Hi, we need a small field rover that drives between rows of medicinal herbs and photographs the leaves, so the plant disease group can stop crawling along beds with a handheld camera. We'll build about 20 a year ourselves for our own plots, and students must be able to mend them with hand tools. Aim for €1,200 each in parts and shop work.

The paths are firm soil, 300 mm clear at the narrowest, with slopes to 1 in 10 and stones to 15 mm. It should turn round within a 1.2 m circle, do at least 0.2 m/s and run 4 hours on a charge. Keep it under 3.5 kg and 350 mm long for our carrying trays, and under 700 mm high at any camera angle because of the shade netting. We go out on dry days only, but it's dusty and leaves drip. The camera should look level from at least 480 mm up, turn 120° each way, and look 50° down and 40° up. Allow for 100 g of camera, and for 20 N sideways at camera height, because people will steady the rover by it. I want air temperature, humidity and light logged with the pictures, and something to hit that stops all motion whatever the software is doing.

Our software already runs on this hardware, so please fit it: a 7-inch HDMI touch display (165 × 100 mm, holes 157 × 115), readable by someone walking behind; a single-board computer (85 × 56 mm, holes 58 × 49); and a USB camera board (32 mm square, holes 28 mm square, M12 lens). Our safety officer has approved 11.1 V lithium packs, so stay with those.

The designer's answer:

## What the rows and the camera ask for

Three load cases size the rover:

- **Climbing.** At the 3.5 kg limit, a 1 in 10 slope plus rolling drag of about a tenth of the weight takes 34.3 × 0.2 = 6.9 N.
- **A hand at the camera.** 20 N at the tilt axis, 542 mm up, is 6 N m at the pan bearing, 300 mm below.
- **Four hours.** I estimate 17 W on average: 11 W for computer, display and camera, 2.5 W for controller and servos, and 3.5 W for the wheels. That is 68 Wh.

## Layout: two decks, a fixed mast, steered front wheels

| Choice | Taken | Alternative, and why it loses |
|---|---|---|
| Turning | Two driven rear wheels, steered front pair | Skid steering needs no linkage, but drags its tyres sideways through the soil and shakes the mast. A 1.2 m circle doesn't need it |
| Equipment | Two decks, 75 mm apart | One deck 350 × 150 mm has 52,500 mm². Boxes, boards, display and pan unit cover about 44,000, which leaves no room for leads |
| Camera height | Fixed mast | A telescopic one adds play and a clamp. One height meets both 480 and 700 mm |
| Pan support | Mast on its own bearing | On the servo's 5.9 mm spline, the 20 N push gives 20 × 315 / 20.2 = 312 MPa, above mild steel's yield |

The battery lies low between the axles. The display leans over the rear axle, 54° from level. From 0.2 m up, its square-on view meets an eye 1.6 m high about 1.9 m behind.

## Driving without tipping a tall mast

Two 12 V gear motors hang tail to tail under the lower deck, each with a wheel on its shaft. Climbing takes 6.9 × 0.0325 / 2 = 0.11 N m from each, against 0.18 rated. At 200 rpm the 65 mm tyres would do 0.68 m/s. The controller holds them to 0.25 m/s, because the centre of mass is high: an estimated 149 mm up and 81 mm ahead of the rear axle. Starting and braking are ramped at 1.5 m/s²; starting at 9.81 × 81 / 149 = 5.3 would lift the front wheels.

Tyre size follows from the stones. The lowest point is the front axle plate, 18.4 mm up, with its countersunk screws flush. Button heads would hang down to 16.8 mm, which tyres that sink 2 mm use up. With 60 mm tyres the plate would be at 15.9 mm, which leaves only 0.9 mm for sinking.

## Steering inside 1.2 m

A standard servo hangs through the lower deck and swings a flat crank 26° each way. Two tie rods turn the knuckles, whose arms lean inward, so the inner wheel reaches 30° and the outer 23°. With a 190 mm wheelbase the middle of the rear axle runs on a radius of about 390 mm.

Turning the wheels at a standstill takes roughly 12 N × 0.7 × 22 mm = 0.18 N m, against the servo's 0.6 rated. The crank's nose meets a brace at 28°, before a tyre can touch anything. Each front wheel runs on two flanged ball bearings, and each knuckle on two plastic bushes round a 6 mm kingpin.

## Keeping the mast's load off the pan servo

A thin 45 × 58 × 7 bearing carries the mast. Its outer ring is clamped between two flat rings, its inner ring between the turntable and a disc. The servo below is centred by a pilot in the turntable and screwed down last. Its horn floats along the spline, so it carries torque only.

Foot, socket, tube and cap are joined by bonded seats, with cross screws to set the angle. Standing free, the rover tips at about 27.5 × 89 / 542 = 4.5 N, so the full 20 N reaches the mast only when someone holds the chassis. Stresses under that push:

- the lower tube spigot, at its screw hole and without help from the tube: 20 × 227 / 79 = 57 MPa, against about 275 MPa yield
- one yoke arm at its screw holes, if it takes everything: 20 × 44.8 / 9.15 = 98 MPa, against about 190 MPa yield

Pushed at the lens instead, 63 mm off the axis, the pan servo sees 1.3 N m. That is above its 0.6 rated but below its 1.8 stall, so it needs a slipping clutch or a stronger servo, unless its gears are shown to stand repeated pushes.

The tilt servo rides in the head, with its horn on one yoke arm and a small bearing in the other. A 100 g camera at the lens asks 0.98 × 0.063 = 0.06 N m of it. With the head's own 135 g or so there too, it would be 0.15.

## Making twenty a year

A mould at €5,000 would put €250 on each rover in the first year, so the cost aim rules moulding out. It also decides for three identical hobby-class servos and for one sheet thickness in most flat parts.

| Pieces | Material | Process, and what it asks |
|---|---|---|
| Decks, pan plate, rings, disc, crank, axle plate, horn washer | 5052-H32, 1.9 mm (washer 1.52) | Laser; flat outlines, the axle plate's holes countersunk after cutting |
| Saddle, yoke, hood, display brackets | 5052-H32, 1.9 mm | Laser and bend; precise holes finished after cutting |
| Motor brackets | DC01 steel, 3.04 mm | Laser, bend, tap; one diameter of M3 thread |
| Posts, axle braces, turntable, mast pieces | 6061-T6 | Turned, or faced and bored; cross holes and bolt circles drilled in jigs |
| Pan housing, knuckles | 6061-T6 | Milled; bearing seats turned or bored |
| Kingpins, stub axles | Stainless 303 | Turned; the axles' hexagons milled |
| Hex couplers | Brass C360 | Turned, hexagon milled |
| Rims, boxes, cradle, camera cover | PA12 | Powder printed; ribs and bosses cost little extra |
| Display carrier | Acrylic, 3 mm | Laser; wide washers, no sharp inner corners |
| Two circuit boards | FR4 | Etched and placed |

Motors, servos, bearings, tyres, pack, converters, sensors and fasteners are bought.

## Power, stopping and leads

An 11.1 V, 7 Ah pack holds 78 Wh; 90% of that lasts 4.1 h. One converter gives 5 V for the computer, another 6 V for the servos.

Two stalled motors never reach the drives' 5 A fuse, and their bridges could get hot enough to burn. Each bridge therefore has a resettable fuse that holds 0.65 A and trips at 1.3 A. A climbing motor takes 2 × 0.11 / 0.65 = 0.34 A, and I allow 0.15 A for its own friction; a stalled one takes 2 × 10 / 12 = 1.67 A even on a pack at its 10 V cut-off. Whether the fuse trips before the bridge overheats, and holds on a warm day, is to be tested.

The stop button has two contacts. One switches off the wheel driver, the other drops the servo relay. Neither needs software, and the computer runs on.

The mast's leads hang outside with slack, since 270° of pan needs no slip ring. The air probe stands at the nose, away from the computer but only 17 mm beside the steering servo. The light sensor sits on the head and reads true only when the head is level.

## Assembly and repair

The lower deck is built up first with motors, steering and wheels. The upper deck is filled on the bench, with the pan unit, and set on four posts. The battery box slides in from the left. Mast, head and display follow. To remove the battery box, a student pulls two plugs and takes out four screws from below; the mast stays on.

## Check against the brief

| Target | Verdict |
|---|---|
| 300 mm path | Fits: about 250 mm at full lock. Lead slack reaches 138 mm right of centre, which leaves only 12 mm there, so keeping to the middle is to be tested |
| 1.2 m turning circle | About 1.1 m without tyre slip; how far slip on soil widens it is to be tested |
| Stones 15 mm | Clearance met on hard ground: 18.4 mm. Whether the tyres sink less than the 3.4 mm this leaves, and driving a wheel over a stone, are to be tested |
| Slope 1 in 10 | Motor torque suffices; grip to be tested |
| 0.2 m/s | Met: 0.25 |
| 4 h | To be tested: 4.1 h calculated |
| 3.5 kg | To be weighed: 2.8 estimated |
| 350 mm long | Met: 285 |
| 700 mm high | Met: 596 with the camera 45° up |
| Level view from 480 mm | Met: 542 |
| Pan 120° | To be tested with its leads: the servo gives 135°, or 128° if the horn sits half a spline tooth off |
| Tilt 50° down, 40° up | The head swings clear to 60° and 45°; to be tested with its leads |
| 100 g camera | Met: at most 0.15 of 0.6 N m, head included |
| 20 N at the camera | Missed standing free: the rover tips at about 4.5 N. With the chassis held, the worked stresses are below yield, but a push at the lens exceeds the pan servo's rating, and the upper deck's flex and fatigue at the screw holes aren't worked out |
| Dust and drips | Missed for the controller, driver and converters, which lie bare: they need covers that keep out both, whose lead entries have to be worked out, and their heat inside has to be tested. To be tested: the camera is covered, but the computer's vents and the gap behind the display's board are open, and motors and servos have no added seals |
| Air and light logging | Sensors fitted, light true only with the head level; logging, and the steering servo's warmth at the air probe, to be tested |
| Stop without software | Power cut met from ahead and the left; missed from behind, where the hand must reach over the display. Coasting on a slope to be tested, as there is no brake |
| Given display, computer, camera, 11.1 V | Met: holes 157 × 115, 58 × 49 and 28 × 28 mm, and an 11.1 V pack |
| Display readable from behind | Faces the eye; letter size at about 2.4 m and brightness in daylight to be tested |
| Hand tools | Missed for the bonded mast, glued tyres and pressed bearings and nuts; most of the rest is screws and plugs. Mast, wheels and the other joined pieces are stocked ready-made, for students to screw on |
| €1,200 | Not costed; bought servos, flat sheet and no moulds serve it, but parts and shop work must be priced before release |

Two weak spots must go before release, and the covers asked for in the table must be made; none of this is in the model yet. Nobody can steady the rover by its camera, because wheels far enough apart for 20 N wouldn't fit the path. Even 3.5 kg across the whole path, with the camera down at 480 mm, would tip at 34.3 × 150 / 480 = 10.7 N, so which may give way: the 20 N, the 3.5 kg, the 300 mm or the 480 mm? From 1.9 m behind, an eye 1.6 m high sees the stop button, as the line of sight passes about 30 mm above the display. But the hand has to reach over the display to it, 230 mm past the rover's rear end. A second, in series, must stand in sight and easy reach of whoever walks there; its place, mount and leads have to be worked out.

Weak spots I accept: the computer case overhangs the upper deck by about 35 mm. At full down-tilt the camera cover passes about 2 mm above the saddle's screws.

Two more stay open. The pan servo needs the clutch, the stronger servo or the proof asked for above. And the steering has no spring to spare its servo from stones, which can put up to 1.6 N m on it, against 0.6 rated. A sprung link must be added, or the servo proved against such jolts.

design.py (build123d, millimetres) builds the pieces and their assembly, and ends with product, the parts list, where each made piece names the folder of its shop programs. Its other words: bodies: what moves as one, the first standing still; joins: how the copies of a body hold; joints: a tree, each at 0 in the pose drawn; holds_by: the pair that keeps a setting, or hand, or load; loops: pins that close a linkage; rolls: how it runs on the floor; cables: drawn only; order: each copy with the way it comes from, and how far; show: about six seconds of the product at work; along: threaded on before the wire is fixed; in_place: wound, tied or threaded where it sits; yearly: how many are made in a year; spec: the ratings, loads, sizes and flows of such a product; drives: what moves each axis; tools: tool points with their payload. Part 1 of 4:

FILE: design.py
"""Crop inspection rover: two driven rear wheels, servo steering, a sloping display and a pan-tilt camera mast."""
import math
from functools import cache

from build123d import *

# Frame: x to the right, y forward, origin on the floor under the middle of the rear axle.

# ---------------------------------------------------------------- sheet and screw holes
SHEET = 1.9
STEEL = 3.04  # motor brackets, 11 gauge: one diameter of M3 thread
THIN_SHEET = 1.52
BEND_R = 2
M3_CLEAR, M4_CLEAR = 3.4, 4.5
M3_SINK = 6.72  # where the 90 degree cone of a countersunk head meets its flat face
CLINCH_HOLE = 4.2
PILOT_29, PILOT_22 = 2.3, 1.7  # for 2.9 and 2.2 tapping screws in nylon
PITCH = {2.5: 0.45, 3: 0.5, 4: 0.7, 8: 1, 12: 1.5, 16: 1}
DRILL_POINT = 118
BEARING_PRESS = 0.01  # N7 seats, and k5 on the turntable
BOND_GAP = 0.04  # on the diameter, for retaining compound

# ---------------------------------------------------------------- chassis
TYRE_D, TYRE_W, RIM_D = 65, 26, 52
AXLE_Z = TYRE_D / 2
TRACK, WHEELBASE = 178, 190
DECK_Z = 64  # underside of the lower deck
DECK_TOP = DECK_Z + SHEET
POST_D, POST_L, POST_THREAD = 6.35, 75, 7
UPPER_Z = DECK_TOP + POST_L
UPPER_TOP = UPPER_Z + SHEET
DECK_POSTS = [(-69, -16), (69, -16), (-73, 164), (73, 164)]
DECK_REAR = -26
LOWER_EDGE = [(75, DECK_REAR, 5), (75, 30, 40), (84, 128, 40), (84, 154, 8), (76, 168, 4), (70, 171, 3), (70, 182, 6), (72, 186, 6), (72, 202, 10), (48, 235, 12)]  # right half: x, y, corner radius
UPPER_EDGE = [(75, DECK_REAR, 5), (75, 30, 40), (80, 128, 40), (80, 172, 10), (56, 204, 10)]
WIRE_SLOT = (12, 30)
LOWER_WIRE_SLOT = (-18, 4)
UPPER_WIRE_SLOTS = [(-60, 28), (60, 28), (-22, 182)]
POST_TIE_Z, POST_TIE_TURN, WIRE_D = 88, 60, 2.4
TIE_SLOT, TIE_SLOT_PITCH, TIE_SLOTS = (7, 3), 13, 9

# ---------------------------------------------------------------- rear drive: 37 mm gearbox face, 6 mm D shaft, 12 mm wheel hexagon
GEARBOX_X = 66
GEARBOX_D, GEARBOX_L, SHAFT_OFFSET, GEARBOX_PCD = 37, 21, 7, 31
CAN_D, CAN_L, ENCODER_L = 33, 20, 12
SHAFT_D, SHAFT_FLAT, SHAFT_L, BOSS_D, BOSS_L = 6, 5.5, 21, 12, 6
GEARBOX_HOLES = [(GEARBOX_PCD / 2 * math.cos(math.radians(a)), SHAFT_OFFSET + GEARBOX_PCD / 2 * math.sin(math.radians(a))) for a in (30, 150, 210, 330, 90, 270)]
BRACKET_R, BRACKET_NECK, BRACKET_FOOT = 20.5, 24, 29
BRACKET_HOLES = [(x, y) for x in (57, 46) for y in (-6.5, 6.5)]  # in the deck, right side
HEX_AF, HEX_L, HEX_CORNERS = 12, 5, 13.5
HEX_END = 93  # from the middle of the rover to the face that the wheel seats on
COUPLER_L, COUPLER_BORE_L, SET_SCREW_AT = 20.5, 15, 8
RIM_WEB, RIM_WALL, RIM_LIP, RIM_SPOKES = 3.5, 1.8, 1, 6
HEX_PLAY, WHEEL_WASHER = 0.2, (4.3, 12, 1)  # a push fit, and an ISO 7093 washer: 1500 N put 15 MPa on the nylon
TREAD_BLOCKS = 32

# ---------------------------------------------------------------- standard servo with a 25-tooth spline and a round horn
SERVO_L, SERVO_W, SERVO_AX = 40.4, 20, 10.1
SERVO_UP, SERVO_DOWN, SERVO_COLLAR, SPLINE_TOP, SPLINE_D = 10, 26.7, 11.6, 15.4, 5.9
SERVO_EARS, SERVO_EAR_T = 54.5, 2.5
SERVO_MID = SERVO_AX - SERVO_L / 2
SERVO_HOLES = [(SERVO_MID + x, y) for x in (-49.5 / 2, 49.5 / 2) for y in (-5, 5)]
SERVO_LEAD = (SERVO_AX, 0, 4 - SERVO_DOWN)
HORN_D, HORN_T, HORN_TOP, HORN_PCD, HORN_ACCESS = 20, 2.5, 17.6, 14, 6.4  # its four screws take the disc's whole thickness

# ---------------------------------------------------------------- steering
KINGPIN_X, KINGPIN_D, KINGPIN_COLLAR, KINGPIN_FLOAT = 67, 6, 9.525, 0.2
BUSH_OD, BUSH_L, BUSH_FLANGE, BUSH_T = 8, 4, 12, 1
KNUCKLE_W, KNUCKLE_H, KNUCKLE_IN = 16, 22, 9
WHEEL_BEARING, WHEEL_BEARING_FLANGE = (5, 11, 5), (12.5, 1)  # F685
SEAT_L, SEAT_ACCESS_D, AXLE_COLLAR_L, AXLE_COLLAR_D, AXLE_STUD = 10, 13, 1.5, 6.8, 10
KNUCKLE_OUT = HEX_END - HEX_L - AXLE_COLLAR_L - WHEEL_BEARING_FLANGE[1] - KINGPIN_X
AXLE_FLOAT = 0.1  # the axle screw seats on the shank and can't squeeze the balls
AXLE_SHANK = SEAT_L + 2 * WHEEL_BEARING_FLANGE[1] + AXLE_FLOAT
ARM_BALL, ARM_W, ARM_T, ARM_ROOT_R = (-4, -22), 10, 10, 4
CRANK_BALL = (6, -22)
BALL_W, LINK_L, TIE_ROD_L = 7, 20, 30
CRANK_Z = DECK_Z - HORN_TOP - SHEET
BALL_Z = CRANK_Z - BALL_W / 2
KINGPIN_SHOULDER = AXLE_Z + KNUCKLE_H / 2 + BUSH_T
KINGPIN_FOOT = AXLE_Z - KNUCKLE_H / 2 - BUSH_T - KINGPIN_FLOAT
STEER_RANGE = 26  # at the servo: 30 at the inner wheel and 23 at the outer
STEER_STOP, BRACE_RADIUS, NOSE_W, NOSE_L = 28, 34, 10, 38  # the crank's nose meets a brace before a tyre can touch anything
BRACE_ANGLE = math.radians(STEER_STOP) + math.asin((NOSE_W + POST_D) / 2 / BRACE_RADIUS)
BRACES = [(s * BRACE_RADIUS * math.sin(BRACE_ANGLE), BRACE_RADIUS * math.cos(BRACE_ANGLE)) for s in (-1, 1)]  # from the middle of the front axle
BRACE_L = DECK_Z - KINGPIN_FOOT

# ---------------------------------------------------------------- battery box
BOX_W, BOX_D, BOX_H, BOX_R, BOX_WALL, BOX_FEET, BOX_LID = 128, 88, 64.5, 10, 2.2, 2, 2.2
BOX_Y = 116
BOX_COLUMNS = [(x, y) for x in (-56, 56) for y in (-36, 36)]
GAUGE_AT, GAUGE_FACE, GAUGE_CUT = (-12, 54), (61, 20), (58, 17)  # x, and height above the deck
SWITCH_AT, SWITCH_CUT = (3, 33), (19.2, 13)
GLAND_AT = (-42, 33)
FUSE_AT, JACK_AT = (-14, 18), (16, 40)  # y and height on the left wall
OUTLET_AT, OUTLET = (-28, 11), (8, 10, 16)  # y and height on the right wall
PACK, PACK_Y = (70, 39, 58), 18
PAD = (50, 30, 6)  # squeezed by 28%
FENCE_H, FENCE_WALL, SIDE_PAD, SIDE_GAP = 20, 2.2, (24, 12, 3), 2.1  # two strips, squeezed by 30%, push the pack into the fence's corner
CHARGER, CHARGER_AT, CHARGER_HOLES, CHARGER_LIFT = (44, 24), (20, -25), [(-18.5, 8.5), (18.5, -8.5)], 4.5
STRIP_AT, STRIP, STRIP_POLE, STRIP_PIN = (0, -8), (17, 16), 6, (3.4, 7, 4)  # a pin's width, length and height above the deck
BATTERY_PLUG_L = 15

# ---------------------------------------------------------------- display: 7-inch panel, holes 157 x 115
SLOPE, SLOPE_FOOT_Y, DISPLAY_UP_SLOPE = 54, -37.5, 58.5
PANEL_W, PANEL_H, PANEL_T, PCB = 165, 100, 5, 1.6
PICTURE = (154, 86)
DISPLAY_HOLES = [(x, y) for x in (-78.5, 78.5) for y in (-57.5, 57.5)]
DISPLAY_EARS, FLEX_W = (14, 8), 30  # widths of the lower and upper ears, and of the panel's flat lead
DISPLAY_GAP, CARRIER_T, CARRIER_MARGIN = 8, 3, 6.5
DISPLAY_SPACER_D, CARRIER_WASHER = 8, (9, 1)
HDMI_AT, TOUCH_AT, SOCKET_PROUD, SOCKET_WALL = 14, 38, 1, 0.9  # sockets on the right edge
PLUG_NOTCH = (1, 47, 5)  # in the carrier, for the plugs' grips: from, to, depth
STAND_X, STAND_FLANGE, STAND_SPAN, STAND_HOLES, STAND_HOLE_IN = 48, 18, (36, 100), (46, 90), 11.5

# ---------------------------------------------------------------- electronics
CASE_AT, CASE_W, CASE_D, CASE_H, CASE_WALL = (77, 112), 74, 92, 24, 2
CASE_POSTS = [(x, y) for x in (-33, 33) for y in (-41, 41)]
CASE_FIXINGS = [(x, y) for x in (-28, -8) for y in (-30, 24)]
PI_L, PI_W, PI_Z = 85, 56, 6  # single-board computer, holes 58 x 49
PI_HOLES = [(x, y) for x in (-24.5, 24.5) for y in (39, -19)]
PI_USB = [(1, 4.5), (1, 12.5), (19, 4.5), (19, 12.5)]  # x, and height above the board
PI_PORTS = [(31.3, "usb-c"), (16.5, "micro")]  # y of the power and the video socket
CARD, CARD_PROUD, CARD_NOTCH, CARD_SCOOP_Y = (11, 15, 1), 2.5, 18, 37  # microSD, and the finger's way to it through case and deck
STACK_L = 20
CONTROLLER = (74, 90)
CONTROLLER_Z = UPPER_TOP + CASE_H + CASE_WALL + STACK_L
CONTROLLER_PORTS = {"feed": (31, -4), "computer": (-21, 39), "servo out": (-8, 39), "stop": (6, 39), "servo in": (29.5, -22), "steer": (1, -22), "pan": (9, -22), "tilt": (17, -22),
                    "driver": (11, -38), "sensor": (-25, 24), "probe": (-8, -37), "usb": (-22, -30)}
DRIVER, DRIVER_AT, BOARD_LIFT = (58, 52), (0, 26), 10
DRIVER_HOLES = [(x, y) for x in (-25, 25) for y in (-22, 22)]
DRIVER_PORTS = {"feed": (-23, 0), "left": (-10, -21), "right": (10, -21), "controller": (0, 21), "stop": (20, 13)}
CONVERTER, CONVERTER_AT, CONVERTER_HOLES = (24, 54), (-58, 104), [(-8, -23.5), (8, 23.5)]
SERVO_CONVERTER, SERVO_CONVERTER_AT, SERVO_CONVERTER_HOLES = (60, 36), (20, 181), [(x, y) for x in (-26, 17) for y in (-14, 14)]
STOP_AT = (-50, 183)  # the emergency stop, open to a hand from above, ahead and the left
STOP_D, STOP_HOLE, STOP_THREAD, STOP_COLLAR, STOP_HEAD, STOP_NUT = 16, 16.2, 9.5, (20, 5), (30, 14), (20, 4)  # pairs are diameter and height
STOP_RISE, STOP_TRAVEL, STOP_DEEP, STOP_PANEL = 27, 4, 28, 2
STOP_BLOCK, STOP_TAB, STOP_TAB_PITCH = (8.8, 17.8), (2.8, 0.5, 6), 13.3
PROBE_AT, PROBE_D, PROBE_H, PROBE_LOUVRES = (39, 209), 24, 42, 5
FEED_D, WRAP_BORE = 4.6, 10.4
WRAP_D, WRAP_FROM, WRAP_TO = 16, (123, 60, 158), (123, 100, 187)
WRAP_ANCHOR = (CASE_AT[0] + CASE_POSTS[2][0], CASE_AT[1] + CASE_POSTS[2][1], 176)

# ---------------------------------------------------------------- pan unit and mast
MAST_Y, PAN_POSE = 92, 13
PAN_BEARING = (45, 58, 7)  # 6809
PAN_D, PAN_PCD, PAN_LIFT = 73, 65, 20
PAN_POSTS = [(PAN_PCD / 2, 0), (0, PAN_PCD / 2), (-PAN_PCD / 2, 0), (0, -PAN_PCD / 2)]
PAN_SERVO_TURN = -45
PAN_PLATE_Z = UPPER_TOP + POST_L
PAN_SERVO_Z = PAN_PLATE_Z - SERVO_EAR_T
PAN_SERVO_PLAY = 0.5  # more room all round the servo and its screws: the horn, piloted in the turntable, centres it before they are tightened
PAN_FLOAT = 0.5  # the pan horn has no centre screw and slides on its spline, so the mast's weight stays off the servo
PAN_NIP = 0.2  # housing and spigot end short of the bearing's faces by more than its width (-0.12) and theirs (0.05) stray
PAN_BEARING_Z = PAN_PLATE_Z + SHEET + PAN_LIFT + SHEET
HOUSING_D, HOUSING_H, PILLAR_D, PILLAR_ROOT_R = 64, PAN_BEARING[2] - PAN_NIP, 6.4, 3.5  # the four pillars are one piece with the band
OUTER_LAND_D, INNER_LAND_D = 55, 48.5  # each clamps one ring only
CLAMP_Z = PAN_BEARING_Z + PAN_BEARING[2]
GUIDE_AT, GUIDE_D, GUIDE_EAR, GUIDE_SLIT = (44, 8), 9, 16, 2.6
TABLE_D, TABLE_H, TABLE_LIP, TABLE_RECESS_D, TABLE_RECESS = 53.5, 9.1, 1.6, 21, 3.8
TABLE_BOSS_D, HORN_PILOT, DISC_PCD = 24, (HORN_D + 0.04, 1.5), 33
TABLE_DROP = PAN_BEARING_Z - (PAN_SERVO_Z + HORN_TOP + PAN_FLOAT)
FOOT_Z = PAN_BEARING_Z + TABLE_H
FOOT_D, FOOT_T, FOOT_HUB_D, FOOT_H, FOOT_PCD, FOOT_FLOOR, FOOT_SCREW_Z = 37, 3.5, 20, 15, 29, 2, 10
FOOT_BORE, FOOT_PILOT, FOOT_PIN_L, FOOT_PIN_OUT = 15.5, (TABLE_RECESS_D - 0.1, 1.2), 20, 8
SOCKET_D, SOCKET_L = 15.875, 56.5
TENON_D, TENON_L = FOOT_BORE - BOND_GAP, FOOT_H - FOOT_FLOOR + 0.3
SOCKET_Z = FOOT_Z + FOOT_FLOOR
TUBE_D, TUBE_WALL, TUBE_L = 14.287, 1.65, 157
TUBE_Z = SOCKET_Z + SOCKET_L
TUBE_SEAT, SPIGOT_L, TUBE_SCREW_IN = 11.4, 18, 6  # the mast's three seats are bored and bonded; their screws clock them
SPIGOT_D = TUBE_SEAT - BOND_GAP
CAP_Z = TUBE_Z + TUBE_L
CAP_NECK, CAP_HUB, CAP_FLANGE, CAP_PCD = (13, 8), (16, 5.5), (32, 3), 24  # diameter, length
CAP_H = CAP_NECK[1] + CAP_HUB[1] + CAP_FLANGE[1]
LEAD_TIES_Z, CABLE_TIE_Z, PLUG_TIE_Z = (321, 419), 363, 454
LEAD_D, LEAD_ROOM, USB_D = 2, 2.4, 4.5
SERVO_PLUG, SERVO_PLUG_Z = (3.6, 8, 22), 439  # where the tilt servo's lead meets its extension
COUPLING_D, COUPLING_Z, COUPLING_L, COUPLING_ARM = 9.5, 341, 55, 14  # in the camera's lead

# ---------------------------------------------------------------- head; heights are from the tilt axis
TILT_Z = 542
SADDLE_Z = CAP_Z + CAP_H
YOKE_GAP, SADDLE_D, SADDLE_H, SADDLE_SCREW_Z, SADDLE_SCREW_Y = 50, 27, 20, 14.5, 5.5
YOKE_ARM_W, YOKE_FOOT, YOKE_BACK, YOKE_BAND = 22, -57, 24, (-28, -7.5)
TILT_BEARING, TILT_BEARING_FLANGE = (3, 8, 4), (9.5, 0.9)  # F693
IDLER_X = -YOKE_GAP / 2 - SHEET - TILT_BEARING_FLANGE[1]
EAR_X = YOKE_GAP / 2 - HORN_TOP
CRADLE_WALL, CRADLE_X, CRADLE_FRONT, CRADLE_REAR, SHELF_Z = 2.5, (-23.3, 19.3), 41, -18.5, 10.3
SHELF_TOP = SHELF_Z + CRADLE_WALL
CRADLE_RELIEF = 10  # the idler wall's corner passes the saddle and its nuts beyond the end of the tilt
CAMERA_BOARD, CAMERA_HOLES, CAMERA_LIFT, LENS_D, LENS_L = 32, 28, 3, 14, 19
CAMERA_LEAD_Z, PEG_D, PEG_END_Y, HEAD_TIE_Y = -14, 5, 25, 31  # the camera's lead is tied to a peg behind its socket
PEG_Z = CAMERA_LEAD_Z - (USB_D + PEG_D) / 2
COVER_WALL, COVER_ROOM, COVER_FRONT, SHADE_D, SHADE_PAST = 1.6, 0.5, 7.8, 20, 4
HOOD_STUDS = [(-15, -14), (15, -14)]
HOOD_SPACER = 5
HOOD_TOP = SHELF_TOP + PCB + HOOD_SPACER + SHEET
HOOD_W, HOOD_Y, HOOD_SKIRT, HOOD_TAB = 43, (-19, 46), 8.2, (7.5, 25)
DOME_D = 6
NUT_D, NUT_H = 9, 7

UP = (Align.CENTER, Align.CENTER, Align.MIN)
DOWN = (Align.CENTER, Align.CENTER, Align.MAX)
CUT = Mode.SUBTRACT


def circle_of(diameter, start=45):
    """Four places on a bolt circle."""
    return [(diameter / 2 * math.cos(math.radians(start + 90 * k)), diameter / 2 * math.sin(math.radians(start + 90 * k))) for k in range(4)]


def frame(origin, z=(0, 0, 1), x=None):
    return Plane(origin, x_dir=x or ((1, 0, 0) if abs(z[0]) < 0.9 else (0, 1, 0)), z_dir=z).location


def turned(profile):
    """A solid of revolution about z through (radius, z) corners."""
    with BuildPart() as body:
        with BuildSketch(Plane.XZ):
            with BuildLine():
                Polyline(*profile, close=True)
            make_face()
        revolve(axis=Axis.Z)
    return body.part


def drill_depth(d, thread):
    return thread + 4 * PITCH[d]


def tapped(d, thread):
    """A blind tapped hole that goes down from z = 0, with its core hole and the drill's point."""
    core, depth = (d - PITCH[d]) / 2, drill_depth(d, thread)
    return turned([(0, 0), (d / 2, 0), (d / 2, -thread), (core, -thread), (core, -depth), (0, -depth - core / math.tan(math.radians(DRILL_POINT / 2)))])


def bend(a, b, t):
    """The quarter round that turns a sheet up at its edge from a to b; the sheet lies to the left of that edge."""
    along = Vector(b) - Vector(a)
    with BuildPart() as corner:
        with BuildSketch(Plane(Vector(a) + Vector(0, 0, BEND_R + t), x_dir=along.cross(Vector(0, 0, 1)), z_dir=-along)):
            Circle(BEND_R + t)
            Circle(BEND_R, mode=CUT)
            Rectangle(BEND_R + t, BEND_R + t, align=(Align.MIN, Align.MAX), mode=Mode.INTERSECT)
        extrude(amount=-along.length)
    return corner.part


def flange(a, b, t):
    """The outer face of the flange on that bend: x along the edge, y up from the sheet's underside."""
    along = (Vector(b) - Vector(a)).normalized()
    out = along.cross(Vector(0, 0, 1))
    return Plane(out * (Vector(a).dot(out) + BEND_R + t), x_dir=along, z_dir=out)


def span(x0, x1, y0, y1):
    with BuildSketch() as area:
        with Locations(((x0 + x1) / 2, (y0 + y1) / 2)):
            Rectangle(abs(x1 - x0), abs(y1 - y0))
    return area.sketch


def block(x0, x1, y0, y1, z0, z1):
    return Solid.make_box(x1 - x0, y1 - y0, z1 - z0, Plane((x0, y0, z0)))


def deck_outline(right_half):
    corners = right_half + [(-x, y, r) for x, y, r in reversed(right_half)]
    with BuildSketch() as outline:
        Polygon(*[c[:2] for c in corners], align=None)
        for x, y, r in corners:
            fillet(outline.vertices().sort_by_distance((x, y, 0))[0], r)
    return outline.sketch


def servo_window(play=0):
    """Window, lead notch and ear holes of a standard servo."""
    with BuildSketch() as window:
        with Locations((SERVO_MID, 0)):
            RectangleRounded(SERVO_L + 0.6 + 2 * play, SERVO_W + 0.6 + 2 * play, 1)
        with Locations((SERVO_AX, 0)):
            RectangleRounded(3.6, 4.4, 1)
        with Locations(*SERVO_HOLES):
            Circle(1.5 + play if play else M3_CLEAR / 2)
    return window.sketch


def horn_holes():
    with BuildSketch() as holes:
        Circle(HORN_ACCESS / 2)
        with Locations(*circle_of(HORN_PCD)):
            Circle(M3_CLEAR / 2)
    return holes.sketch


# ================================================================ chassis
BRACKET_SCREWS = [(s * x, y) for s in (-1, 1) for x, y in BRACKET_HOLES]
KINGPINS = [(-KINGPIN_X, WHEELBASE), (KINGPIN_X, WHEELBASE)]
BRACE_FEET = [(x, WHEELBASE + y) for x, y in BRACES]
BOX_SCREWS = [(x, BOX_Y + y) for x, y in BOX_COLUMNS]
STAND_FEET = [(s * (STAND_X - STAND_HOLE_IN), SLOPE_FOOT_Y + d) for s in (-1, 1) for d in STAND_HOLES]
PAN_FEET = [(x, MAST_Y + y) for x, y in PAN_POSTS]
CASE_SCREWS = [(CASE_AT[0] + x, CASE_AT[1] + y) for x, y in CASE_FIXINGS]
BOARD_FEET = [(cx + x, cy + y) for (cx, cy), holes in ((DRIVER_AT, DRIVER_HOLES), (CONVERTER_AT, CONVERTER_HOLES), (SERVO_CONVERTER_AT, SERVO_CONVERTER_HOLES)) for x, y in holes]


def make_lower_deck():
    with BuildPart() as deck:
        with BuildSketch():
            add(deck_outline(LOWER_EDGE))
            with Locations(*DECK_POSTS, *BRACKET_SCREWS, *KINGPINS, *BRACE_FEET, *BOX_SCREWS, STRIP_AT):
                Circle(M3_CLEAR / 2, mode=CUT)
            with Locations(PROBE_AT):
                Circle(M4_CLEAR / 2, mode=CUT)
            with Locations(Location((0, WHEELBASE), -90)):
                add(servo_window(), mode=CUT)
            with Locations(*[(s * (KINGPIN_X + ARM_BALL[0]), WHEELBASE + ARM_BALL[1]) for s in (-1, 1)]):  # for screw and key of the tie rods
                Circle(3.25, mode=CUT)
            with Locations(LOWER_WIRE_SLOT):  # for the left motor's plug
                SlotOverall(WIRE_SLOT[1], WIRE_SLOT[0], rotation=90, mode=CUT)
        extrude(amount=SHEET)
    return deck.part


def make_upper_deck():
    with BuildPart() as deck:
        with BuildSketch():
            add(deck_outline(UPPER_EDGE))
            with Locations(*DECK_POSTS, *STAND_FEET, *PAN_FEET, *BOARD_FEET):
                Circle(M3_CLEAR / 2, mode=CUT)
            with Locations(*CASE_SCREWS):
                Circle(CLINCH_HOLE / 2, mode=CUT)
            with Locations(STOP_AT):
                Circle(STOP_HOLE / 2, mode=CUT)
            with Locations((CASE_AT[0] + CARD_NOTCH / 2, CASE_AT[1] + CARD_SCOOP_Y)):
                SlotOverall(2 * CARD_NOTCH, CARD_NOTCH, mode=CUT)
            with Locations(*UPPER_WIRE_SLOTS):
                SlotOverall(WIRE_SLOT[1], WIRE_SLOT[0], rotation=90, mode=CUT)
            with Locations((0, DECK_REAR + 6)), GridLocations(TIE_SLOT_PITCH, 0, TIE_SLOTS, 1):
                SlotOverall(*TIE_SLOT, mode=CUT)
        extrude(amount=SHEET)
    return deck.part


def make_post(length=POST_L):
    with BuildPart() as post:
        Cylinder(POST_D / 2, length, align=UP)
        chamfer(post.edges().filter_by(GeomType.CIRCLE), 0.3)
        with Locations(frame((0, 0, length)), frame((0, 0, 0), (0, 0, -1))):
            add(tapped(3, POST_THREAD), mode=CUT)
    return post.part


def make_motor_bracket():
    """The face plate lies on z = 0 round the motor's shaft; the foot stands up from it, over the gearbox."""
    top = DECK_Z - AXLE_Z - BEND_R - STEEL
    edge = (BRACKET_NECK / 2, top), (-BRACKET_NECK / 2, top)
    with BuildPart() as bracket:
        with BuildSketch() as face:
            with Locations((0, SHAFT_OFFSET)):
                Circle(BRACKET_R)
            add(span(-BRACKET_NECK / 2, BRACKET_NECK / 2, 0, top + 3))
            fillet(face.vertices().group_by(Axis.Y)[-2], 3)
            add(span(-BRACKET_R, BRACKET_R, top, top + 4), mode=CUT)
            Circle(BOSS_D / 2 + 0.2, mode=CUT)
            with Locations(*GEARBOX_HOLES[:4]):
                Circle(M3_CLEAR / 2, mode=CUT)
        extrude(amount=STEEL)
        add(bend(*edge, STEEL))
        with BuildSketch(flange(*edge, STEEL)) as foot:
            add(span(-BRACKET_NECK / 2, BRACKET_NECK / 2, BEND_R + STEEL, BRACKET_FOOT))
            fillet(foot.vertices().group_by(Axis.Y)[-1], 3)
            with Locations(*[(y, GEARBOX_X + STEEL - x) for x, y in BRACKET_HOLES]):
                Circle(1.5, mode=CUT)  # M3
        extrude(amount=-STEEL)
    return bracket.part


def wheel_hexagon(z):
    """What a mill takes off a round to leave the 12 mm wheel hexagon above z."""
    with BuildPart() as waste:
        with BuildSketch(Plane.XY.offset(z)):
            Circle(HEX_CORNERS)
            RegularPolygon(HEX_AF / 2, 6, major_radius=False, mode=CUT)
        extrude(amount=HEX_L)
    return waste.part


def make_hex_coupler():
    with BuildPart() as coupler:
        Cylinder(HEX_CORNERS / 2, COUPLER_L, align=UP)
        chamfer(coupler.edges().filter_by(GeomType.CIRCLE), 0.5)
        add(wheel_hexagon(COUPLER_L - HEX_L), mode=CUT)
        add(turned([(0, 0), (SHAFT_D / 2 + 0.4, 0), (SHAFT_D / 2, 0.4), (SHAFT_D / 2, COUPLER_BORE_L), (0, COUPLER_BORE_L)]), mode=CUT)
        Cylinder(2, COUPLER_L, align=UP, mode=CUT)  # M4 for the wheel screw
        with Locations(frame((0, 0, SET_SCREW_AT), (0, 1, 0))):
            Cylinder(2, HEX_CORNERS, align=UP, mode=CUT)  # M4 for the set screw
    return coupler.part


def make_rim():
    """About z, which points outward from the tyre's middle."""
    half, r, seat = TYRE_W / 2 - 0.5, RIM_D / 2, HEX_END - TRACK / 2
    inner = r - RIM_WALL
    with BuildPart() as rim:
        add(turned([(inner, -half), (r + RIM_LIP, -half), (r + RIM_LIP, 1.5 - half), (r, 1.5 - half), (r, half - 1.5), (r + RIM_LIP, half - 1.5), (r + RIM_LIP, half), (inner, half)]))
        with BuildPart() as dish:
            add(turned([(0, seat - HEX_L), (9.5, seat - HEX_L), (9.5, seat + 1), (inner + 0.5, half - 4.5), (inner + 0.5, half - 1.5), (9, half - 3), (7.5, seat + RIM_WEB), (0, seat + RIM_WEB)]))
            with BuildSketch() as windows:
                Circle(inner - 1)
                Circle(11.5, mode=CUT)
                with PolarLocations(r / 2, RIM_SPOKES):
                    Rectangle(r, 4.5, mode=CUT)
                fillet(windows.vertices(), 1.5)
            extrude(amount=half, mode=CUT)
        with BuildSketch(Plane.XY.offset(seat)):
            RegularPolygon((HEX_AF + HEX_PLAY) / 2, 6, major_radius=False)
        extrude(amount=-HEX_L, mode=CUT)
        add(turned([(0, seat - HEX_L), (7.2, seat - HEX_L), (6, seat - HEX_L + 0.8), (0, seat - HEX_L + 0.8)]), mode=CUT)  # lead-in
        Cylinder(M4_CLEAR / 2, TYRE_W, mode=CUT)
    return rim.part


def make_tyre():
    half, r, seat = TYRE_W / 2, TYRE_D / 2, RIM_D / 2
    with BuildPart() as tyre:
        with BuildSketch(Plane.XZ):
            with BuildLine():
                Polyline((r - 4, -half), (seat + RIM_LIP + 0.1, -half), (seat + RIM_LIP + 0.1, 2 - half), (seat, 2 - half), (seat, half - 2), (seat + RIM_LIP + 0.1, half - 2), (seat + RIM_LIP + 0.1, half), (r - 4, half))
                RadiusArc((r - 4, half), (r - 0.9, half - 3), 3.3)
                ThreePointArc((r - 0.9, half - 3), (r, 0), (r - 0.9, 3 - half))
                RadiusArc((r - 0.9, 3 - half), (r - 4, -half), 3.3)
            make_face()
            with Locations((r, -3.5), (r, 3.5)):  # rain grooves
                Rectangle(2, 0.9, mode=CUT)
        revolve(axis=Axis.Z)
        for side in (-1, 1):  # slanted shoulder grooves
            with PolarLocations(r, TREAD_BLOCKS), Locations(Location((0, 0, side * 9), (side * 25, 0, 0))):
                Box(3.4, 0.9, 9, mode=CUT)
    return tyre.part


# ================================================================ steering
def make_kingpin():
    shoulder, top, r = KINGPIN_SHOULDER - KINGPIN_FOOT, DECK_Z - KINGPIN_FOOT, KINGPIN_D / 2 - 0.02
    with BuildPart() as pin:
        add(turned([(0, 0), (r - 0.4, 0), (r, 0.4), (r, shoulder), (KINGPIN_COLLAR / 2, shoulder), (KINGPIN_COLLAR / 2, top - 0.4), (KINGPIN_COLLAR / 2 - 0.4, top), (0, top)]))
        with Locations(frame((0, 0, top)), frame((0, 0, 0), (0, 0, -1))):
            add(tapped(3, 7), mode=CUT)
    return pin.part


def knuckle_plan():
    """The knuckle from above: the body round the axle, and the steering arm."""
    with BuildSketch() as plan:
        add(span(-KNUCKLE_IN, KNUCKLE_OUT, -KNUCKLE_W / 2, KNUCKLE_W / 2))
        add(span(ARM_BALL[0] - ARM_W / 2, ARM_BALL[0] + ARM_W / 2, ARM_BALL[1], 0))
        with Locations(ARM_BALL):
            Circle(ARM_W / 2)
        fillet(plan.vertices().filter_by(lambda v: abs(v.Y + KNUCKLE_W / 2) < 0.01 and 0 < v.X < ARM_W), ARM_ROOT_R)
    return plan.sketch


def make_knuckle():
    """Kingpin along z, axle along +x. Turned over, it serves the left side."""
    seat, access, length = (WHEEL_BEARING[1] - BEARING_PRESS) / 2, SEAT_ACCESS_D / 2, KNUCKLE_OUT + KNUCKLE_IN
    with BuildPart() as knuckle:
        extrude(knuckle_plan(), amount=ARM_T / 2, both=True)
        add(block(-KNUCKLE_IN, KNUCKLE_OUT, -KNUCKLE_W / 2, KNUCKLE_W / 2, -KNUCKLE_H / 2, KNUCKLE_H / 2))
        Cylinder(BUSH_OD / 2, KNUCKLE_H, mode=CUT)
        with Locations(ARM_BALL):
            Cylinder(1.5, ARM_T, mode=CUT)  # M3
        with Locations(frame((KNUCKLE_OUT, 0, 0), (-1, 0, 0))):
            add(turned([(0, 0), (seat + 0.3, 0), (seat, 0.3), (seat, SEAT_L - 0.3), (seat + 0.3, SEAT_L), (access, SEAT_L), (access, length), (0, length)]), mode=CUT)
    return knuckle.part


def stub_axle_profile():
    r, hexagon = WHEEL_BEARING[0] / 2, AXLE_SHANK + AXLE_COLLAR_L
    seat = hexagon + HEX_L
    return [(0, 0), (r - 0.3, 0), (r, 0.3), (r, AXLE_SHANK), (AXLE_COLLAR_D / 2, AXLE_SHANK), (AXLE_COLLAR_D / 2, hexagon), (HEX_CORNERS / 2, hexagon), (HEX_CORNERS / 2, seat - 0.5), (HEX_CORNERS / 2 - 0.5, seat),
            (1.5, seat), (1.5, seat + 1.6), (2, seat + 1.6), (2, seat + AXLE_STUD - 0.5), (1.5, seat + AXLE_STUD), (0, seat + AXLE_STUD)]  # M4 stud with its relief


def make_stub_axle():
    with BuildPart() as axle:
        add(turned(stub_axle_profile()))
        add(wheel_hexagon(AXLE_SHANK + AXLE_COLLAR_L), mode=CUT)
        with Locations(frame((0, 0, 0), (0, 0, -1))):
            add(tapped(3, 6.5), mode=CUT)
    return axle.part


def make_axle_brace():
    return make_post(BRACE_L)


def make_axle_plate():
    corners = [(-KINGPIN_X, 0), (KINGPIN_X, 0), *reversed(BRACES)]
    with BuildPart() as plate:
        with BuildSketch():
            Polygon(*corners, align=None)
            offset(amount=7)
            Circle(17)
            Circle(11, mode=CUT)  # the crank's screws are reached through it
            with Locations(*corners):
                Circle(M3_CLEAR / 2, mode=CUT)
        extrude(amount=SHEET)
        with Locations(*corners):  # countersunk from below, so that no screw head hangs down to the stones
            add(turned([(0, 0), (M3_SINK / 2, 0), (0, M3_SINK / 2)]), mode=CUT)
    return plate.part


def make_steering_crank():
    x, y = CRANK_BALL
    with BuildPart() as crank:
        with BuildSketch() as plan:
            Circle(x + 5.5)
            add(span(-x - 5.5, x + 5.5, y - 5.5, 0))
            add(span(-NOSE_W / 2, NOSE_W / 2, 0, NOSE_L))
            fillet(plan.vertices().group_by(Axis.Y)[0], 5)
            fillet(plan.vertices().filter_by(lambda v: v.Y > 1 and abs(abs(v.X) - NOSE_W / 2) < 0.01), 3)
            add(horn_holes(), mode=CUT)
            with Locations((-x, y), (x, y)):
                Circle(1.55, mode=CUT)  # a close fit on the ball screws
        extrude(amount=SHEET)
    return crank.part


# ================================================================ battery box and computer case
def box_wall(side, at):
    """A place on the outside of the rear, left or right wall, with z pointing out."""
    if side == "rear":
        return frame((at[0], -BOX_D / 2, at[1]), (0, -1, 0))
    way = -1 if side == "left" else 1
    return frame((way * BOX_W / 2, *at), (way, 0, 0))


def make_battery_box():
    top, floor = BOX_FEET + BOX_H, BOX_FEET + BOX_WALL
    with BuildPart() as box:
        with BuildSketch(Plane.XY.offset(BOX_FEET)):
            RectangleRounded(BOX_W, BOX_D, BOX_R)
        extrude(amount=BOX_H)
        with BuildSketch(Plane.XY.offset(floor)):
            RectangleRounded(BOX_W - 2 * BOX_WALL, BOX_D - 2 * BOX_WALL, BOX_R - BOX_WALL)
        extrude(amount=BOX_H, mode=CUT)
        with BuildSketch(Plane.XY.offset(floor)):  # screw columns in the corners, and a fence round the pack
            for x, y in BOX_COLUMNS:
                with Locations((x + math.copysign(2, x), y + math.copysign(2, y))):
                    RectangleRounded(12, 12, 4)
            RectangleRounded(BOX_W, BOX_D, BOX_R, mode=Mode.INTERSECT)
        extrude(amount=top - floor)
        with BuildSketch(Plane.XY.offset(floor)), Locations((SIDE_GAP / 2, PACK_Y + SIDE_GAP / 2)):
            Rectangle(PACK[0] + SIDE_GAP + 2 * FENCE_WALL, PACK[1] + SIDE_GAP + 2 * FENCE_WALL)
            Rectangle(PACK[0] + SIDE_GAP, PACK[1] + SIDE_GAP, mode=CUT)
        extrude(amount=FENCE_H)
        with Locations(*BOX_COLUMNS):
            Cylinder(4.5, BOX_FEET, align=UP)
            with Locations((0, 0, 0), (0, 0, top - 10)):
                Cylinder(PILOT_29 / 2, 10, align=UP, mode=CUT)
        with Locations((*CHARGER_AT, floor)), Locations(*CHARGER_HOLES):
            Cylinder(3, CHARGER_LIFT, align=UP)
            with Locations((0, 0, CHARGER_LIFT)):
                Cylinder(PILOT_22 / 2, 5.5, align=DOWN, mode=CUT)
        with Locations(box_wall("rear", GAUGE_AT)):
            Box(*GAUGE_CUT, 2 * BOX_WALL, mode=CUT)
        with Locations(box_wall("rear", SWITCH_AT)):
            Box(*SWITCH_CUT, 2 * BOX_WALL, mode=CUT)
        for place, d in ((box_wall("rear", GLAND_AT), 12.4), (box_wall("left", FUSE_AT), 12.4), (box_wall("left", JACK_AT), 8.4), (box_wall("right", OUTLET_AT), 6)):
            with Locations(place):
                Cylinder(d / 2, 2 * BOX_WALL, mode=CUT)
    return box.part


def make_battery_lid():
    with BuildPart() as lid:
        with BuildSketch():
            RectangleRounded(BOX_W, BOX_D, BOX_R)
        extrude(amount=BOX_LID)
        fillet(lid.edges().group_by(Axis.Z)[-1], 1)
        for x in (-1, 1):  # lips that locate it between the walls
            with Locations((x * (BOX_W / 2 - BOX_WALL - 1.3), 0)):
                Box(2, 50, 3, align=DOWN)
        with Locations((0, BOX_D / 2 - BOX_WALL - 1.3)):
            Box(80, 2, 3, align=DOWN)
        with Locations(*BOX_COLUMNS):
            Cylinder(M3_CLEAR / 2, BOX_LID, align=UP, mode=CUT)
    return lid.part


def make_computer_case():
    board_top = PI_Z + PCB
    with BuildPart() as case:
        with BuildSketch():
            RectangleRounded(CASE_W, CASE_D, 4)
        extrude(amount=CASE_H)
        with BuildSketch(Plane.XY.offset(CASE_WALL)):
            RectangleRounded(CASE_W - 2 * CASE_WALL, CASE_D - 2 * CASE_WALL, 2)
            with Locations(*CASE_POSTS):
                RectangleRounded(8.4, 9, 2, mode=CUT)
        extrude(amount=CASE_H, mode=CUT)
        with Locations(*CASE_POSTS), Locations((0, 0, CASE_H)):
            Cylinder(2, 6, align=DOWN, mode=CUT)  # heat-set inserts
        with Locations(*PI_HOLES):
            Cylinder(3, PI_Z, align=UP)
            Cylinder(PILOT_22 / 2, PI_Z, align=UP, mode=CUT)
        with Locations(*CASE_FIXINGS):
            Cylinder(M3_CLEAR / 2, CASE_WALL, align=UP, mode=CUT)
        add(block(-27, 27.5, -CASE_D / 2, -CASE_D / 2 + CASE_WALL, board_top - 0.5, CASE_H), mode=CUT)  # network and USB sockets
        (power, _), (video, _), room = *PI_PORTS, PLUG_GRIPS["usb-c"][0] / 2 + 1  # 1 all round the largest USB Type-C grip
        add(block(-CASE_W / 2, -PI_W / 2, video - room, power + room, board_top - 3, board_top + 6), mode=CUT)
        with BuildSketch(), Locations((0, CASE_D / 2)):  # a finger reaches the memory card from above and below
            SlotOverall(2 * (CASE_D / 2 - CARD_SCOOP_Y) + CARD_NOTCH, CARD_NOTCH, rotation=90)
        extrude(amount=CASE_H, mode=CUT)
        with Locations(*[(x, CASE_D / 2, 15) for x in (-21, -15, 15, 21)]):  # vents
            Box(2.5, 2 * CASE_WALL, 12, mode=CUT)
    return case.part


def make_computer_lid():
    with BuildPart() as lid:
        with BuildSketch():
            RectangleRounded(CASE_W, CASE_D, 4)
            with Locations(*CASE_POSTS):
                Circle(M3_CLEAR / 2, mode=CUT)
            with Locations((0, 10)), GridLocations(6, 0, 8, 1):  # vents
                SlotOverall(40, 2.5, rotation=90, mode=CUT)
        extrude(amount=CASE_WALL)
    return lid.part


def circuit_board(size, holes):
    with BuildPart() as board:
        with BuildSketch():
            RectangleRounded(*size, 2)
            with Locations(*holes):
                Circle(1.6, mode=CUT)
        extrude(amount=PCB)
    return board.part


def make_controller_board():
    return circuit_board(CONTROLLER, CASE_POSTS)


def make_driver_board():
    return circuit_board(DRIVER, DRIVER_HOLES)


# ================================================================ display mount
def make_display_bracket():
    """A gusset, symmetric about x, whose two flanges lie on lines that meet at the origin under the display's slope. Turned over, it serves the other side."""
    legs = []
    for side in (-1, 1):
        way = Vector(math.cos(math.radians(SLOPE / 2)), side * math.sin(math.radians(SLOPE / 2)))
        inward = Vector(way.Y, -way.X) * side * (BEND_R + SHEET)
        legs.append([way * s + inward for s in STAND_SPAN][::-side])
    with BuildPart() as bracket:
        with BuildSketch():
            Polygon(*legs[0], *legs[1], align=None)
            with Locations((66, 0)):  # wires pass here
                Circle(13, mode=CUT)
        extrude(amount=SHEET)
        for way, edge in zip((1, -1), legs):
            add(bend(*edge, SHEET))
            with BuildSketch(flange(*edge, SHEET)) as leg:
                add(span(way * STAND_SPAN[0], way * STAND_SPAN[1], BEND_R + SHEET, STAND_FLANGE))
                fillet(leg.vertices().group_by(Axis.Y)[-1], 3)
                with Locations(*[(way * s, STAND_HOLE_IN) for s in STAND_HOLES]):
                    Circle(CLINCH_HOLE / 2, mode=CUT)
            extrude(amount=-SHEET)
    return bracket.part


CARRIER_HOLES = [(s * (STAND_X - STAND_HOLE_IN), d - DISPLAY_UP_SLOPE) for s in (-1, 1) for d in STAND_HOLES]


def make_display_carrier():
    x, y = DISPLAY_HOLES[-1]
    start, end, depth = PLUG_NOTCH
    with BuildPart() as carrier:
        with BuildSketch() as plate:
            Rectangle(2 * (x + CARRIER_MARGIN), 2 * (y + CARRIER_MARGIN))
            with Locations((0, y + 1)):  # the top edge drops behind the panel between the ears
                Rectangle(2 * (x - CARRIER_MARGIN), 14, mode=CUT)
            add(span(x + CARRIER_MARGIN - depth, x + 2 * CARRIER_MARGIN, start, end), mode=CUT)
            fillet(plate.vertices(), 2.4)
            with Locations(*DISPLAY_HOLES, *CARRIER_HOLES):
                Circle(M3_CLEAR / 2, mode=CUT)
        extrude(amount=CARRIER_T)
    return carrier.part


# ================================================================ pan unit and mast
def make_pan_plate():
    """The pan servo hangs under it."""
    with BuildPart() as plate:
        with BuildSketch():
            Circle(PAN_PCD / 2 + 5.5)
            with Locations(Location((0, 0), PAN_SERVO_TURN)):
                with Locations((-30, 0)):
                    RectangleRounded(22, 26, 3)
                add(servo_window(PAN_SERVO_PLAY), mode=CUT)
            with Locations(*PAN_POSTS):
                Circle(M3_CLEAR / 2, mode=CUT)
        extrude(amount=SHEET)
    return plate.part


def pan_housing_plan():
    with BuildSketch() as plan:
        Circle(HOUSING_D / 2)
        with Locations(*PAN_POSTS):
            Circle(PILLAR_D / 2)
        fillet(plan.vertices().filter_by(lambda v: min(abs(v.X), abs(v.Y)) > 1), PILLAR_ROOT_R)
    return plan.sketch


def make_pan_housing():
    """The bright band: it holds the bearing's outer ring over its whole width."""
    seat = (PAN_BEARING[1] - BEARING_PRESS) / 2
    with BuildPart() as housing:
        extrude(pan_housing_plan(), amount=HOUSING_H)
        add(turned([(0, 0), (seat, 0), (seat, HOUSING_H - 0.3), (seat + 0.3, HOUSING_H), (0, HOUSING_H)]), mode=CUT)
        with Locations(*PAN_POSTS):
            Cylinder(M3_CLEAR / 2, HOUSING_H, align=UP, mode=CUT)
    return housing.part


def make_pan_base_ring():
    """The shoulder under the bearing's outer ring."""
    with BuildPart() as ring:
        with BuildSketch():
            Circle(PAN_D / 2)
            Circle(OUTER_LAND_D / 2, mode=CUT)
            with Locations(*PAN_POSTS):
                Circle(M3_CLEAR / 2, mode=CUT)
        extrude(amount=SHEET)
    return ring.part


def make_pan_clamp_ring():
    with BuildPart() as ring:
        with BuildSketch():
            Circle(PAN_D / 2)
            with BuildLine(mode=Mode.PRIVATE) as ear:
                Line((0, 0), GUIDE_AT)
            SlotArc(ear.line.edge(), GUIDE_EAR)
            Circle(OUTER_LAND_D / 2, mode=CUT)
            with Locations(*PAN_POSTS):
                Circle(M3_CLEAR / 2, mode=CUT)
            with Locations(GUIDE_AT):
                Circle(GUIDE_D / 2, mode=CUT)
                Rectangle(GUIDE_EAR, GUIDE_SLIT, align=(Align.MIN, Align.CENTER), mode=CUT)  # leads are laid in with their plugs on
        extrude(amount=SHEET)
    return ring.part


def make_pan_disc():
    """Centred on the turntable's boss, it clamps the bearing's inner ring from below."""
    with BuildPart() as disc:
        with BuildSketch():
            Circle(INNER_LAND_D / 2)
            Circle(TABLE_BOSS_D / 2 + 0.15, mode=CUT)
            with Locations(*circle_of(DISC_PCD, 0)):
                Circle(M3_CLEAR / 2, mode=CUT)
        extrude(amount=SHEET)
    return disc.part


def turntable_outside():
    """From the boss's end up: boss, bearing spigot, shoulder and top plate."""
    end, boss, spigot, width, land = -TABLE_DROP - HORN_PILOT[1], TABLE_BOSS_D / 2, (PAN_BEARING[0] + BEARING_PRESS) / 2, PAN_BEARING[2], INNER_LAND_D / 2
    return [(boss - 0.4, end), (boss, end + 0.4), (boss, PAN_NIP), (spigot - 0.4, PAN_NIP), (spigot, PAN_NIP + 0.4), (spigot, width), (land, width), (land, TABLE_H - TABLE_LIP), (TABLE_D / 2, TABLE_H - TABLE_LIP)]


def make_turntable():
    """The bearing's lower face lies on z = 0. The horn's pilot runs true with the bearing spigot."""
    end, pilot, recess = -TABLE_DROP - HORN_PILOT[1], HORN_PILOT[0] / 2, TABLE_RECESS_D / 2
    with BuildPart() as table:
        add(turned([(HORN_ACCESS / 2, -TABLE_DROP), (pilot, -TABLE_DROP), (pilot, end + 0.4), (pilot + 0.4, end), *turntable_outside(),
                    (TABLE_D / 2, TABLE_H - 0.4), (TABLE_D / 2 - 0.4, TABLE_H), (recess + 0.3, TABLE_H), (recess, TABLE_H - 0.3), (recess, TABLE_H - TABLE_RECESS), (HORN_ACCESS / 2, TABLE_H - TABLE_RECESS)]))
        with Locations(*circle_of(HORN_PCD)), Locations((0, 0, end)):
            Cylinder(M3_CLEAR / 2, TABLE_H - end, align=UP, mode=CUT)
        with Locations(*circle_of(FOOT_PCD), *circle_of(DISC_PCD, 0)):
            Cylinder(1.5, TABLE_H, align=UP, mode=CUT)  # M3
    return table.part


def make_mast_foot():
    bore, pilot, below, rim, hub = FOOT_BORE / 2, FOOT_PILOT[0] / 2, -FOOT_PILOT[1], FOOT_D / 2, FOOT_HUB_D / 2
    with BuildPart() as foot:
        add(turned([(0, below), (pilot - 0.4, below), (pilot, below + 0.4), (pilot, 0), (rim, 0), (rim, FOOT_T - 0.6), (rim - 0.6, FOOT_T), (hub + 1, FOOT_T), (hub, FOOT_T + 1),
                    (hub, FOOT_H - 0.4), (hub - 0.4, FOOT_H), (bore + 0.4, FOOT_H), (bore, FOOT_H - 0.4), (bore, FOOT_FLOOR), (0, FOOT_FLOOR)]))
        with Locations(frame((0, 0, FOOT_SCREW_Z), (-1, 0, 0))):
            Cylinder(1.55, FOOT_HUB_D, align=UP, mode=CUT)  # a close fit on the cross pin
        with Locations(*circle_of(FOOT_PCD)):
            Cylinder(M3_CLEAR / 2, FOOT_T, align=UP, mode=CUT)
    return foot.part


def make_mast_socket():
    r, tenon, spigot, top = SOCKET_D / 2, TENON_D / 2, SPIGOT_D / 2, SOCKET_L + SPIGOT_L
    with BuildPart() as socket:
        add(turned([(0, 0), (tenon - 0.5, 0), (tenon, 0.5), (tenon, TENON_L), (r, TENON_L), (r, SOCKET_L - 0.5), (r - 0.5, SOCKET_L), (spigot, SOCKET_L), (spigot, top - 0.6), (spigot - 0.6, top), (0, top)]))
        with Locations(frame((0, 0, FOOT_SCREW_Z - FOOT_FLOOR), (1, 0, 0)), frame((0, 0, SOCKET_L + TUBE_SCREW_IN), (0, 1, 0))):
            Cylinder(1.5, SOCKET_D + 2, mode=CUT)  # M3
    return socket.part


def tube_seat():
    """The bored seat for a spigot, going down from the tube's end at z = 0."""
    r, depth = TUBE_SEAT / 2, SPIGOT_L + 1
    return [(r + 0.3, 0), (r, -0.3), (r, -depth), (r - 0.4, -depth - 0.4)]


def make_mast_tube():
    with BuildPart() as tube:
        with BuildSketch():
            Circle(TUBE_D / 2)
            Circle(TUBE_D / 2 - TUBE_WALL, mode=CUT)
        extrude(amount=TUBE_L)
        with Locations(frame((0, 0, TUBE_L)), frame((0, 0, 0), (0, 0, -1))):
            add(turned([(0, 0), *tube_seat(), (0, tube_seat()[-1][1])]), mode=CUT)
        with Locations(*[frame((0, 0, z), (0, 1, 0)) for z in (TUBE_SCREW_IN, TUBE_L - TUBE_SCREW_IN)]):
            Cylinder(1.55, TUBE_D, align=UP, mode=CUT)
    return tube.part

def mast_cap_profile():
    spigot, neck, hub, rim = SPIGOT_D / 2, CAP_NECK[0] / 2, CAP_HUB[0] / 2, CAP_FLANGE[0] / 2
    under = CAP_H - CAP_FLANGE[1]
    return [(0, -SPIGOT_L), (spigot - 0.6, -SPIGOT_L), (spigot, 0.6 - SPIGOT_L), (spigot, 0), (neck, 0), (neck, CAP_NECK[1]), (hub, CAP_NECK[1]), (hub, under), (rim - 0.3, under), (rim, under + 0.3),
            (rim, CAP_H - 0.3), (rim - 0.3, CAP_H), (0, CAP_H)]


def make_mast_cap():
    with BuildPart() as cap:
        add(turned(mast_cap_profile()))
        with Locations(frame((0, 0, -TUBE_SCREW_IN), (0, 1, 0))):
            Cylinder(1.5, TUBE_D, mode=CUT)  # M3
        with Locations(*circle_of(CAP_PCD)), Locations((0, 0, CAP_H)):
            Cylinder(1.5, CAP_FLANGE[1], align=DOWN, mode=CUT)  # M3
    return cap.part


# ================================================================ head
def make_saddle():
    x, y = YOKE_GAP / 2 - BEND_R - SHEET, SADDLE_D / 2
    with BuildPart() as saddle:
        with BuildSketch():
            Rectangle(2 * x, SADDLE_D)
            with Locations(*circle_of(CAP_PCD)):
                Circle(M3_CLEAR / 2, mode=CUT)
        extrude(amount=SHEET)
        for edge in (((x, -y), (x, y)), ((-x, y), (-x, -y))):
            add(bend(*edge, SHEET))
            with BuildSketch(flange(*edge, SHEET)) as leg:
                add(span(-y, y, BEND_R + SHEET, SADDLE_H))
                fillet(leg.vertices().group_by(Axis.Y)[-1], 5)
                with Locations((-SADDLE_SCREW_Y, SADDLE_SCREW_Z), (SADDLE_SCREW_Y, SADDLE_SCREW_Z)):
                    Circle(CLINCH_HOLE / 2, mode=CUT)
            extrude(amount=-SHEET)
    return saddle.part


def make_yoke():
    """The band lies on z = 0, y runs up the mast from the tilt axis, and the arms stand up from the band; the horn's arm is at -x."""
    x, (low, high) = YOKE_GAP / 2 - BEND_R, YOKE_BAND
    screws = SADDLE_Z + SADDLE_SCREW_Z - TILT_Z
    with BuildPart() as yoke:
        extrude(span(-x, x, low, high), amount=SHEET)
        for way, edge in ((1, ((x, low), (x, high))), (-1, ((-x, high), (-x, low)))):
            add(bend(*edge, SHEET))
            with BuildSketch(flange(*edge, SHEET)) as arm:
                add(span(way * low, way * high, BEND_R + SHEET, YOKE_BACK))
                add(span(way * YOKE_FOOT, 0, YOKE_BACK - YOKE_ARM_W / 2, YOKE_BACK + YOKE_ARM_W / 2))
                fillet(arm.vertices().filter_by(lambda v: v.Y > YOKE_BACK / 4 and abs(v.X) > 1), 3)
                with Locations((0, YOKE_BACK)):
                    Circle(YOKE_ARM_W / 2)
                    if way < 0:
                        add(horn_holes(), mode=CUT)
                    else:
                        Circle((TILT_BEARING[1] - BEARING_PRESS) / 2, mode=CUT)
                    with Locations((way * screws, -SADDLE_SCREW_Y), (way * screws, SADDLE_SCREW_Y)):
                        Circle(M3_CLEAR / 2, mode=CUT)
            extrude(amount=-SHEET)
    return yoke.part


def make_horn_washer():
    with BuildPart() as washer:
        with BuildSketch():
            Circle(YOKE_ARM_W / 2)
            add(horn_holes(), mode=CUT)
        extrude(amount=THIN_SHEET)
    return washer.part


CAMERA_SCREWS = [(x, z) for x in (-CAMERA_HOLES / 2, CAMERA_HOLES / 2) for z in (-CAMERA_HOLES / 2, CAMERA_HOLES / 2)]


def make_cradle():
    """Holds servo, sensor and camera round the tilt axis, x."""
    left, right = CRADLE_X
    servo_bottom, servo_rear, servo_front = EAR_X - SERVO_DOWN - 0.3, -SERVO_AX - 0.3, SERVO_L - SERVO_AX + 0.3
    plate, half = CRADLE_FRONT - CRADLE_WALL, CAMERA_BOARD / 2 + 1
    with BuildPart() as cradle:
        add(block(-right, right, CRADLE_REAR, CRADLE_FRONT, SHELF_Z, SHELF_TOP))  # shelf
        add(block(left, servo_bottom, servo_rear, CRADLE_FRONT, -SERVO_W / 2, SHELF_TOP))  # idler wall
        add(block(left, -right, servo_rear, CRADLE_FRONT, SHELF_Z, SHELF_TOP))
        add(block(left, 0, plate, CRADLE_FRONT, -SERVO_W / 2, SHELF_TOP))
        with BuildSketch(Plane.YZ.offset(left)):
            Polygon((CRADLE_FRONT - CRADLE_RELIEF, -SERVO_W / 2), (CRADLE_FRONT, -SERVO_W / 2), (CRADLE_FRONT, CRADLE_RELIEF - SERVO_W / 2), align=None)
        extrude(amount=-half - left, mode=CUT)
        add(block(-half, half, plate, CRADLE_FRONT, -half, HOOD_TOP - SHEET))  # camera plate; the hood rests on it
        add(block(-8, 8, plate, CRADLE_FRONT, PEG_Z - PEG_D / 2 - 0.5, -half))
        with Locations(frame((0, plate, PEG_Z), (0, -1, 0))):
            Cylinder(PEG_D / 2, plate - PEG_END_Y, align=UP)
        add(block(-5.2, 5.2, plate, CRADLE_FRONT, CAMERA_LEAD_Z - 2.4, CAMERA_LEAD_Z + 3), mode=CUT)  # the camera's socket and plug
        add(block(right - 6.5, right, servo_front + 1, plate - 1, SHELF_Z, SHELF_TOP), mode=CUT)  # the sensor's lead is laid in here
        for y0, y1 in ((CRADLE_REAR, servo_rear), (servo_front, plate)):  # pillars under the servo's ears
            add(block(EAR_X - 10, EAR_X, y0, y1, -SERVO_W / 2, SHELF_Z))
        with Locations(*[frame((EAR_X, -x, z), (1, 0, 0)) for x, z in SERVO_HOLES]):
            Cylinder(PILOT_29 / 2, 10, align=DOWN, mode=CUT)
        with Locations(*[frame((x, CRADLE_FRONT + CAMERA_LIFT, z), (0, 1, 0)) for x, z in CAMERA_SCREWS]):
            Cylinder(2.5, CAMERA_LIFT, align=DOWN)
            Cylinder(PILOT_22 / 2, CAMERA_LIFT + CRADLE_WALL, align=DOWN, mode=CUT)
        with Locations(frame((IDLER_X + TILT_BEARING[2], 0, 0), (1, 0, 0))):  # the bearing's inner ring is clamped to the face of a heat-set insert
            Cylinder(2.8, 1, align=UP)
            Cylinder(2, 5, align=UP, mode=CUT)
        with Locations(*HOOD_STUDS), Locations((0, 0, SHELF_Z)):
            Cylinder(M3_CLEAR / 2, CRADLE_WALL, align=UP, mode=CUT)
    return cradle.part


def make_camera_cover():
    """Keeps leaves and drips off the board, and shades the lens. The board's back lies on z = 0."""
    inside, rim = CAMERA_BOARD + 2 * COVER_ROOM, COVER_ROOM - CAMERA_LIFT
    with BuildPart() as cover:
        with BuildSketch(Plane.XY.offset(rim)):
            RectangleRounded(inside + 2 * COVER_WALL, inside + 2 * COVER_WALL, 2 + COVER_WALL)
        extrude(amount=COVER_FRONT - rim)
        fillet(cover.edges().group_by(Axis.Z)[-1], 1)
        with BuildSketch(Plane.XY.offset(rim)):
            RectangleRounded(inside, inside, 2)
        extrude(amount=COVER_FRONT - COVER_WALL - rim, mode=CUT)
        with Locations(*CAMERA_SCREWS), Locations((0, 0, PCB)):  # the camera's screws clamp it on these bosses
            Cylinder(2.9, COVER_FRONT - PCB - 1, align=UP)
            Cylinder(1.25, COVER_FRONT, align=UP, mode=CUT)
        with Locations((0, 0, COVER_FRONT)):
            Cylinder(SHADE_D / 2, LENS_L + SHADE_PAST - COVER_FRONT, align=UP)
            Cylinder(SHADE_D / 2 - COVER_WALL, LENS_L, align=UP, mode=CUT)
        Cylinder(LENS_D / 2 + COVER_ROOM, COVER_FRONT, align=UP, mode=CUT)
    return cover.part
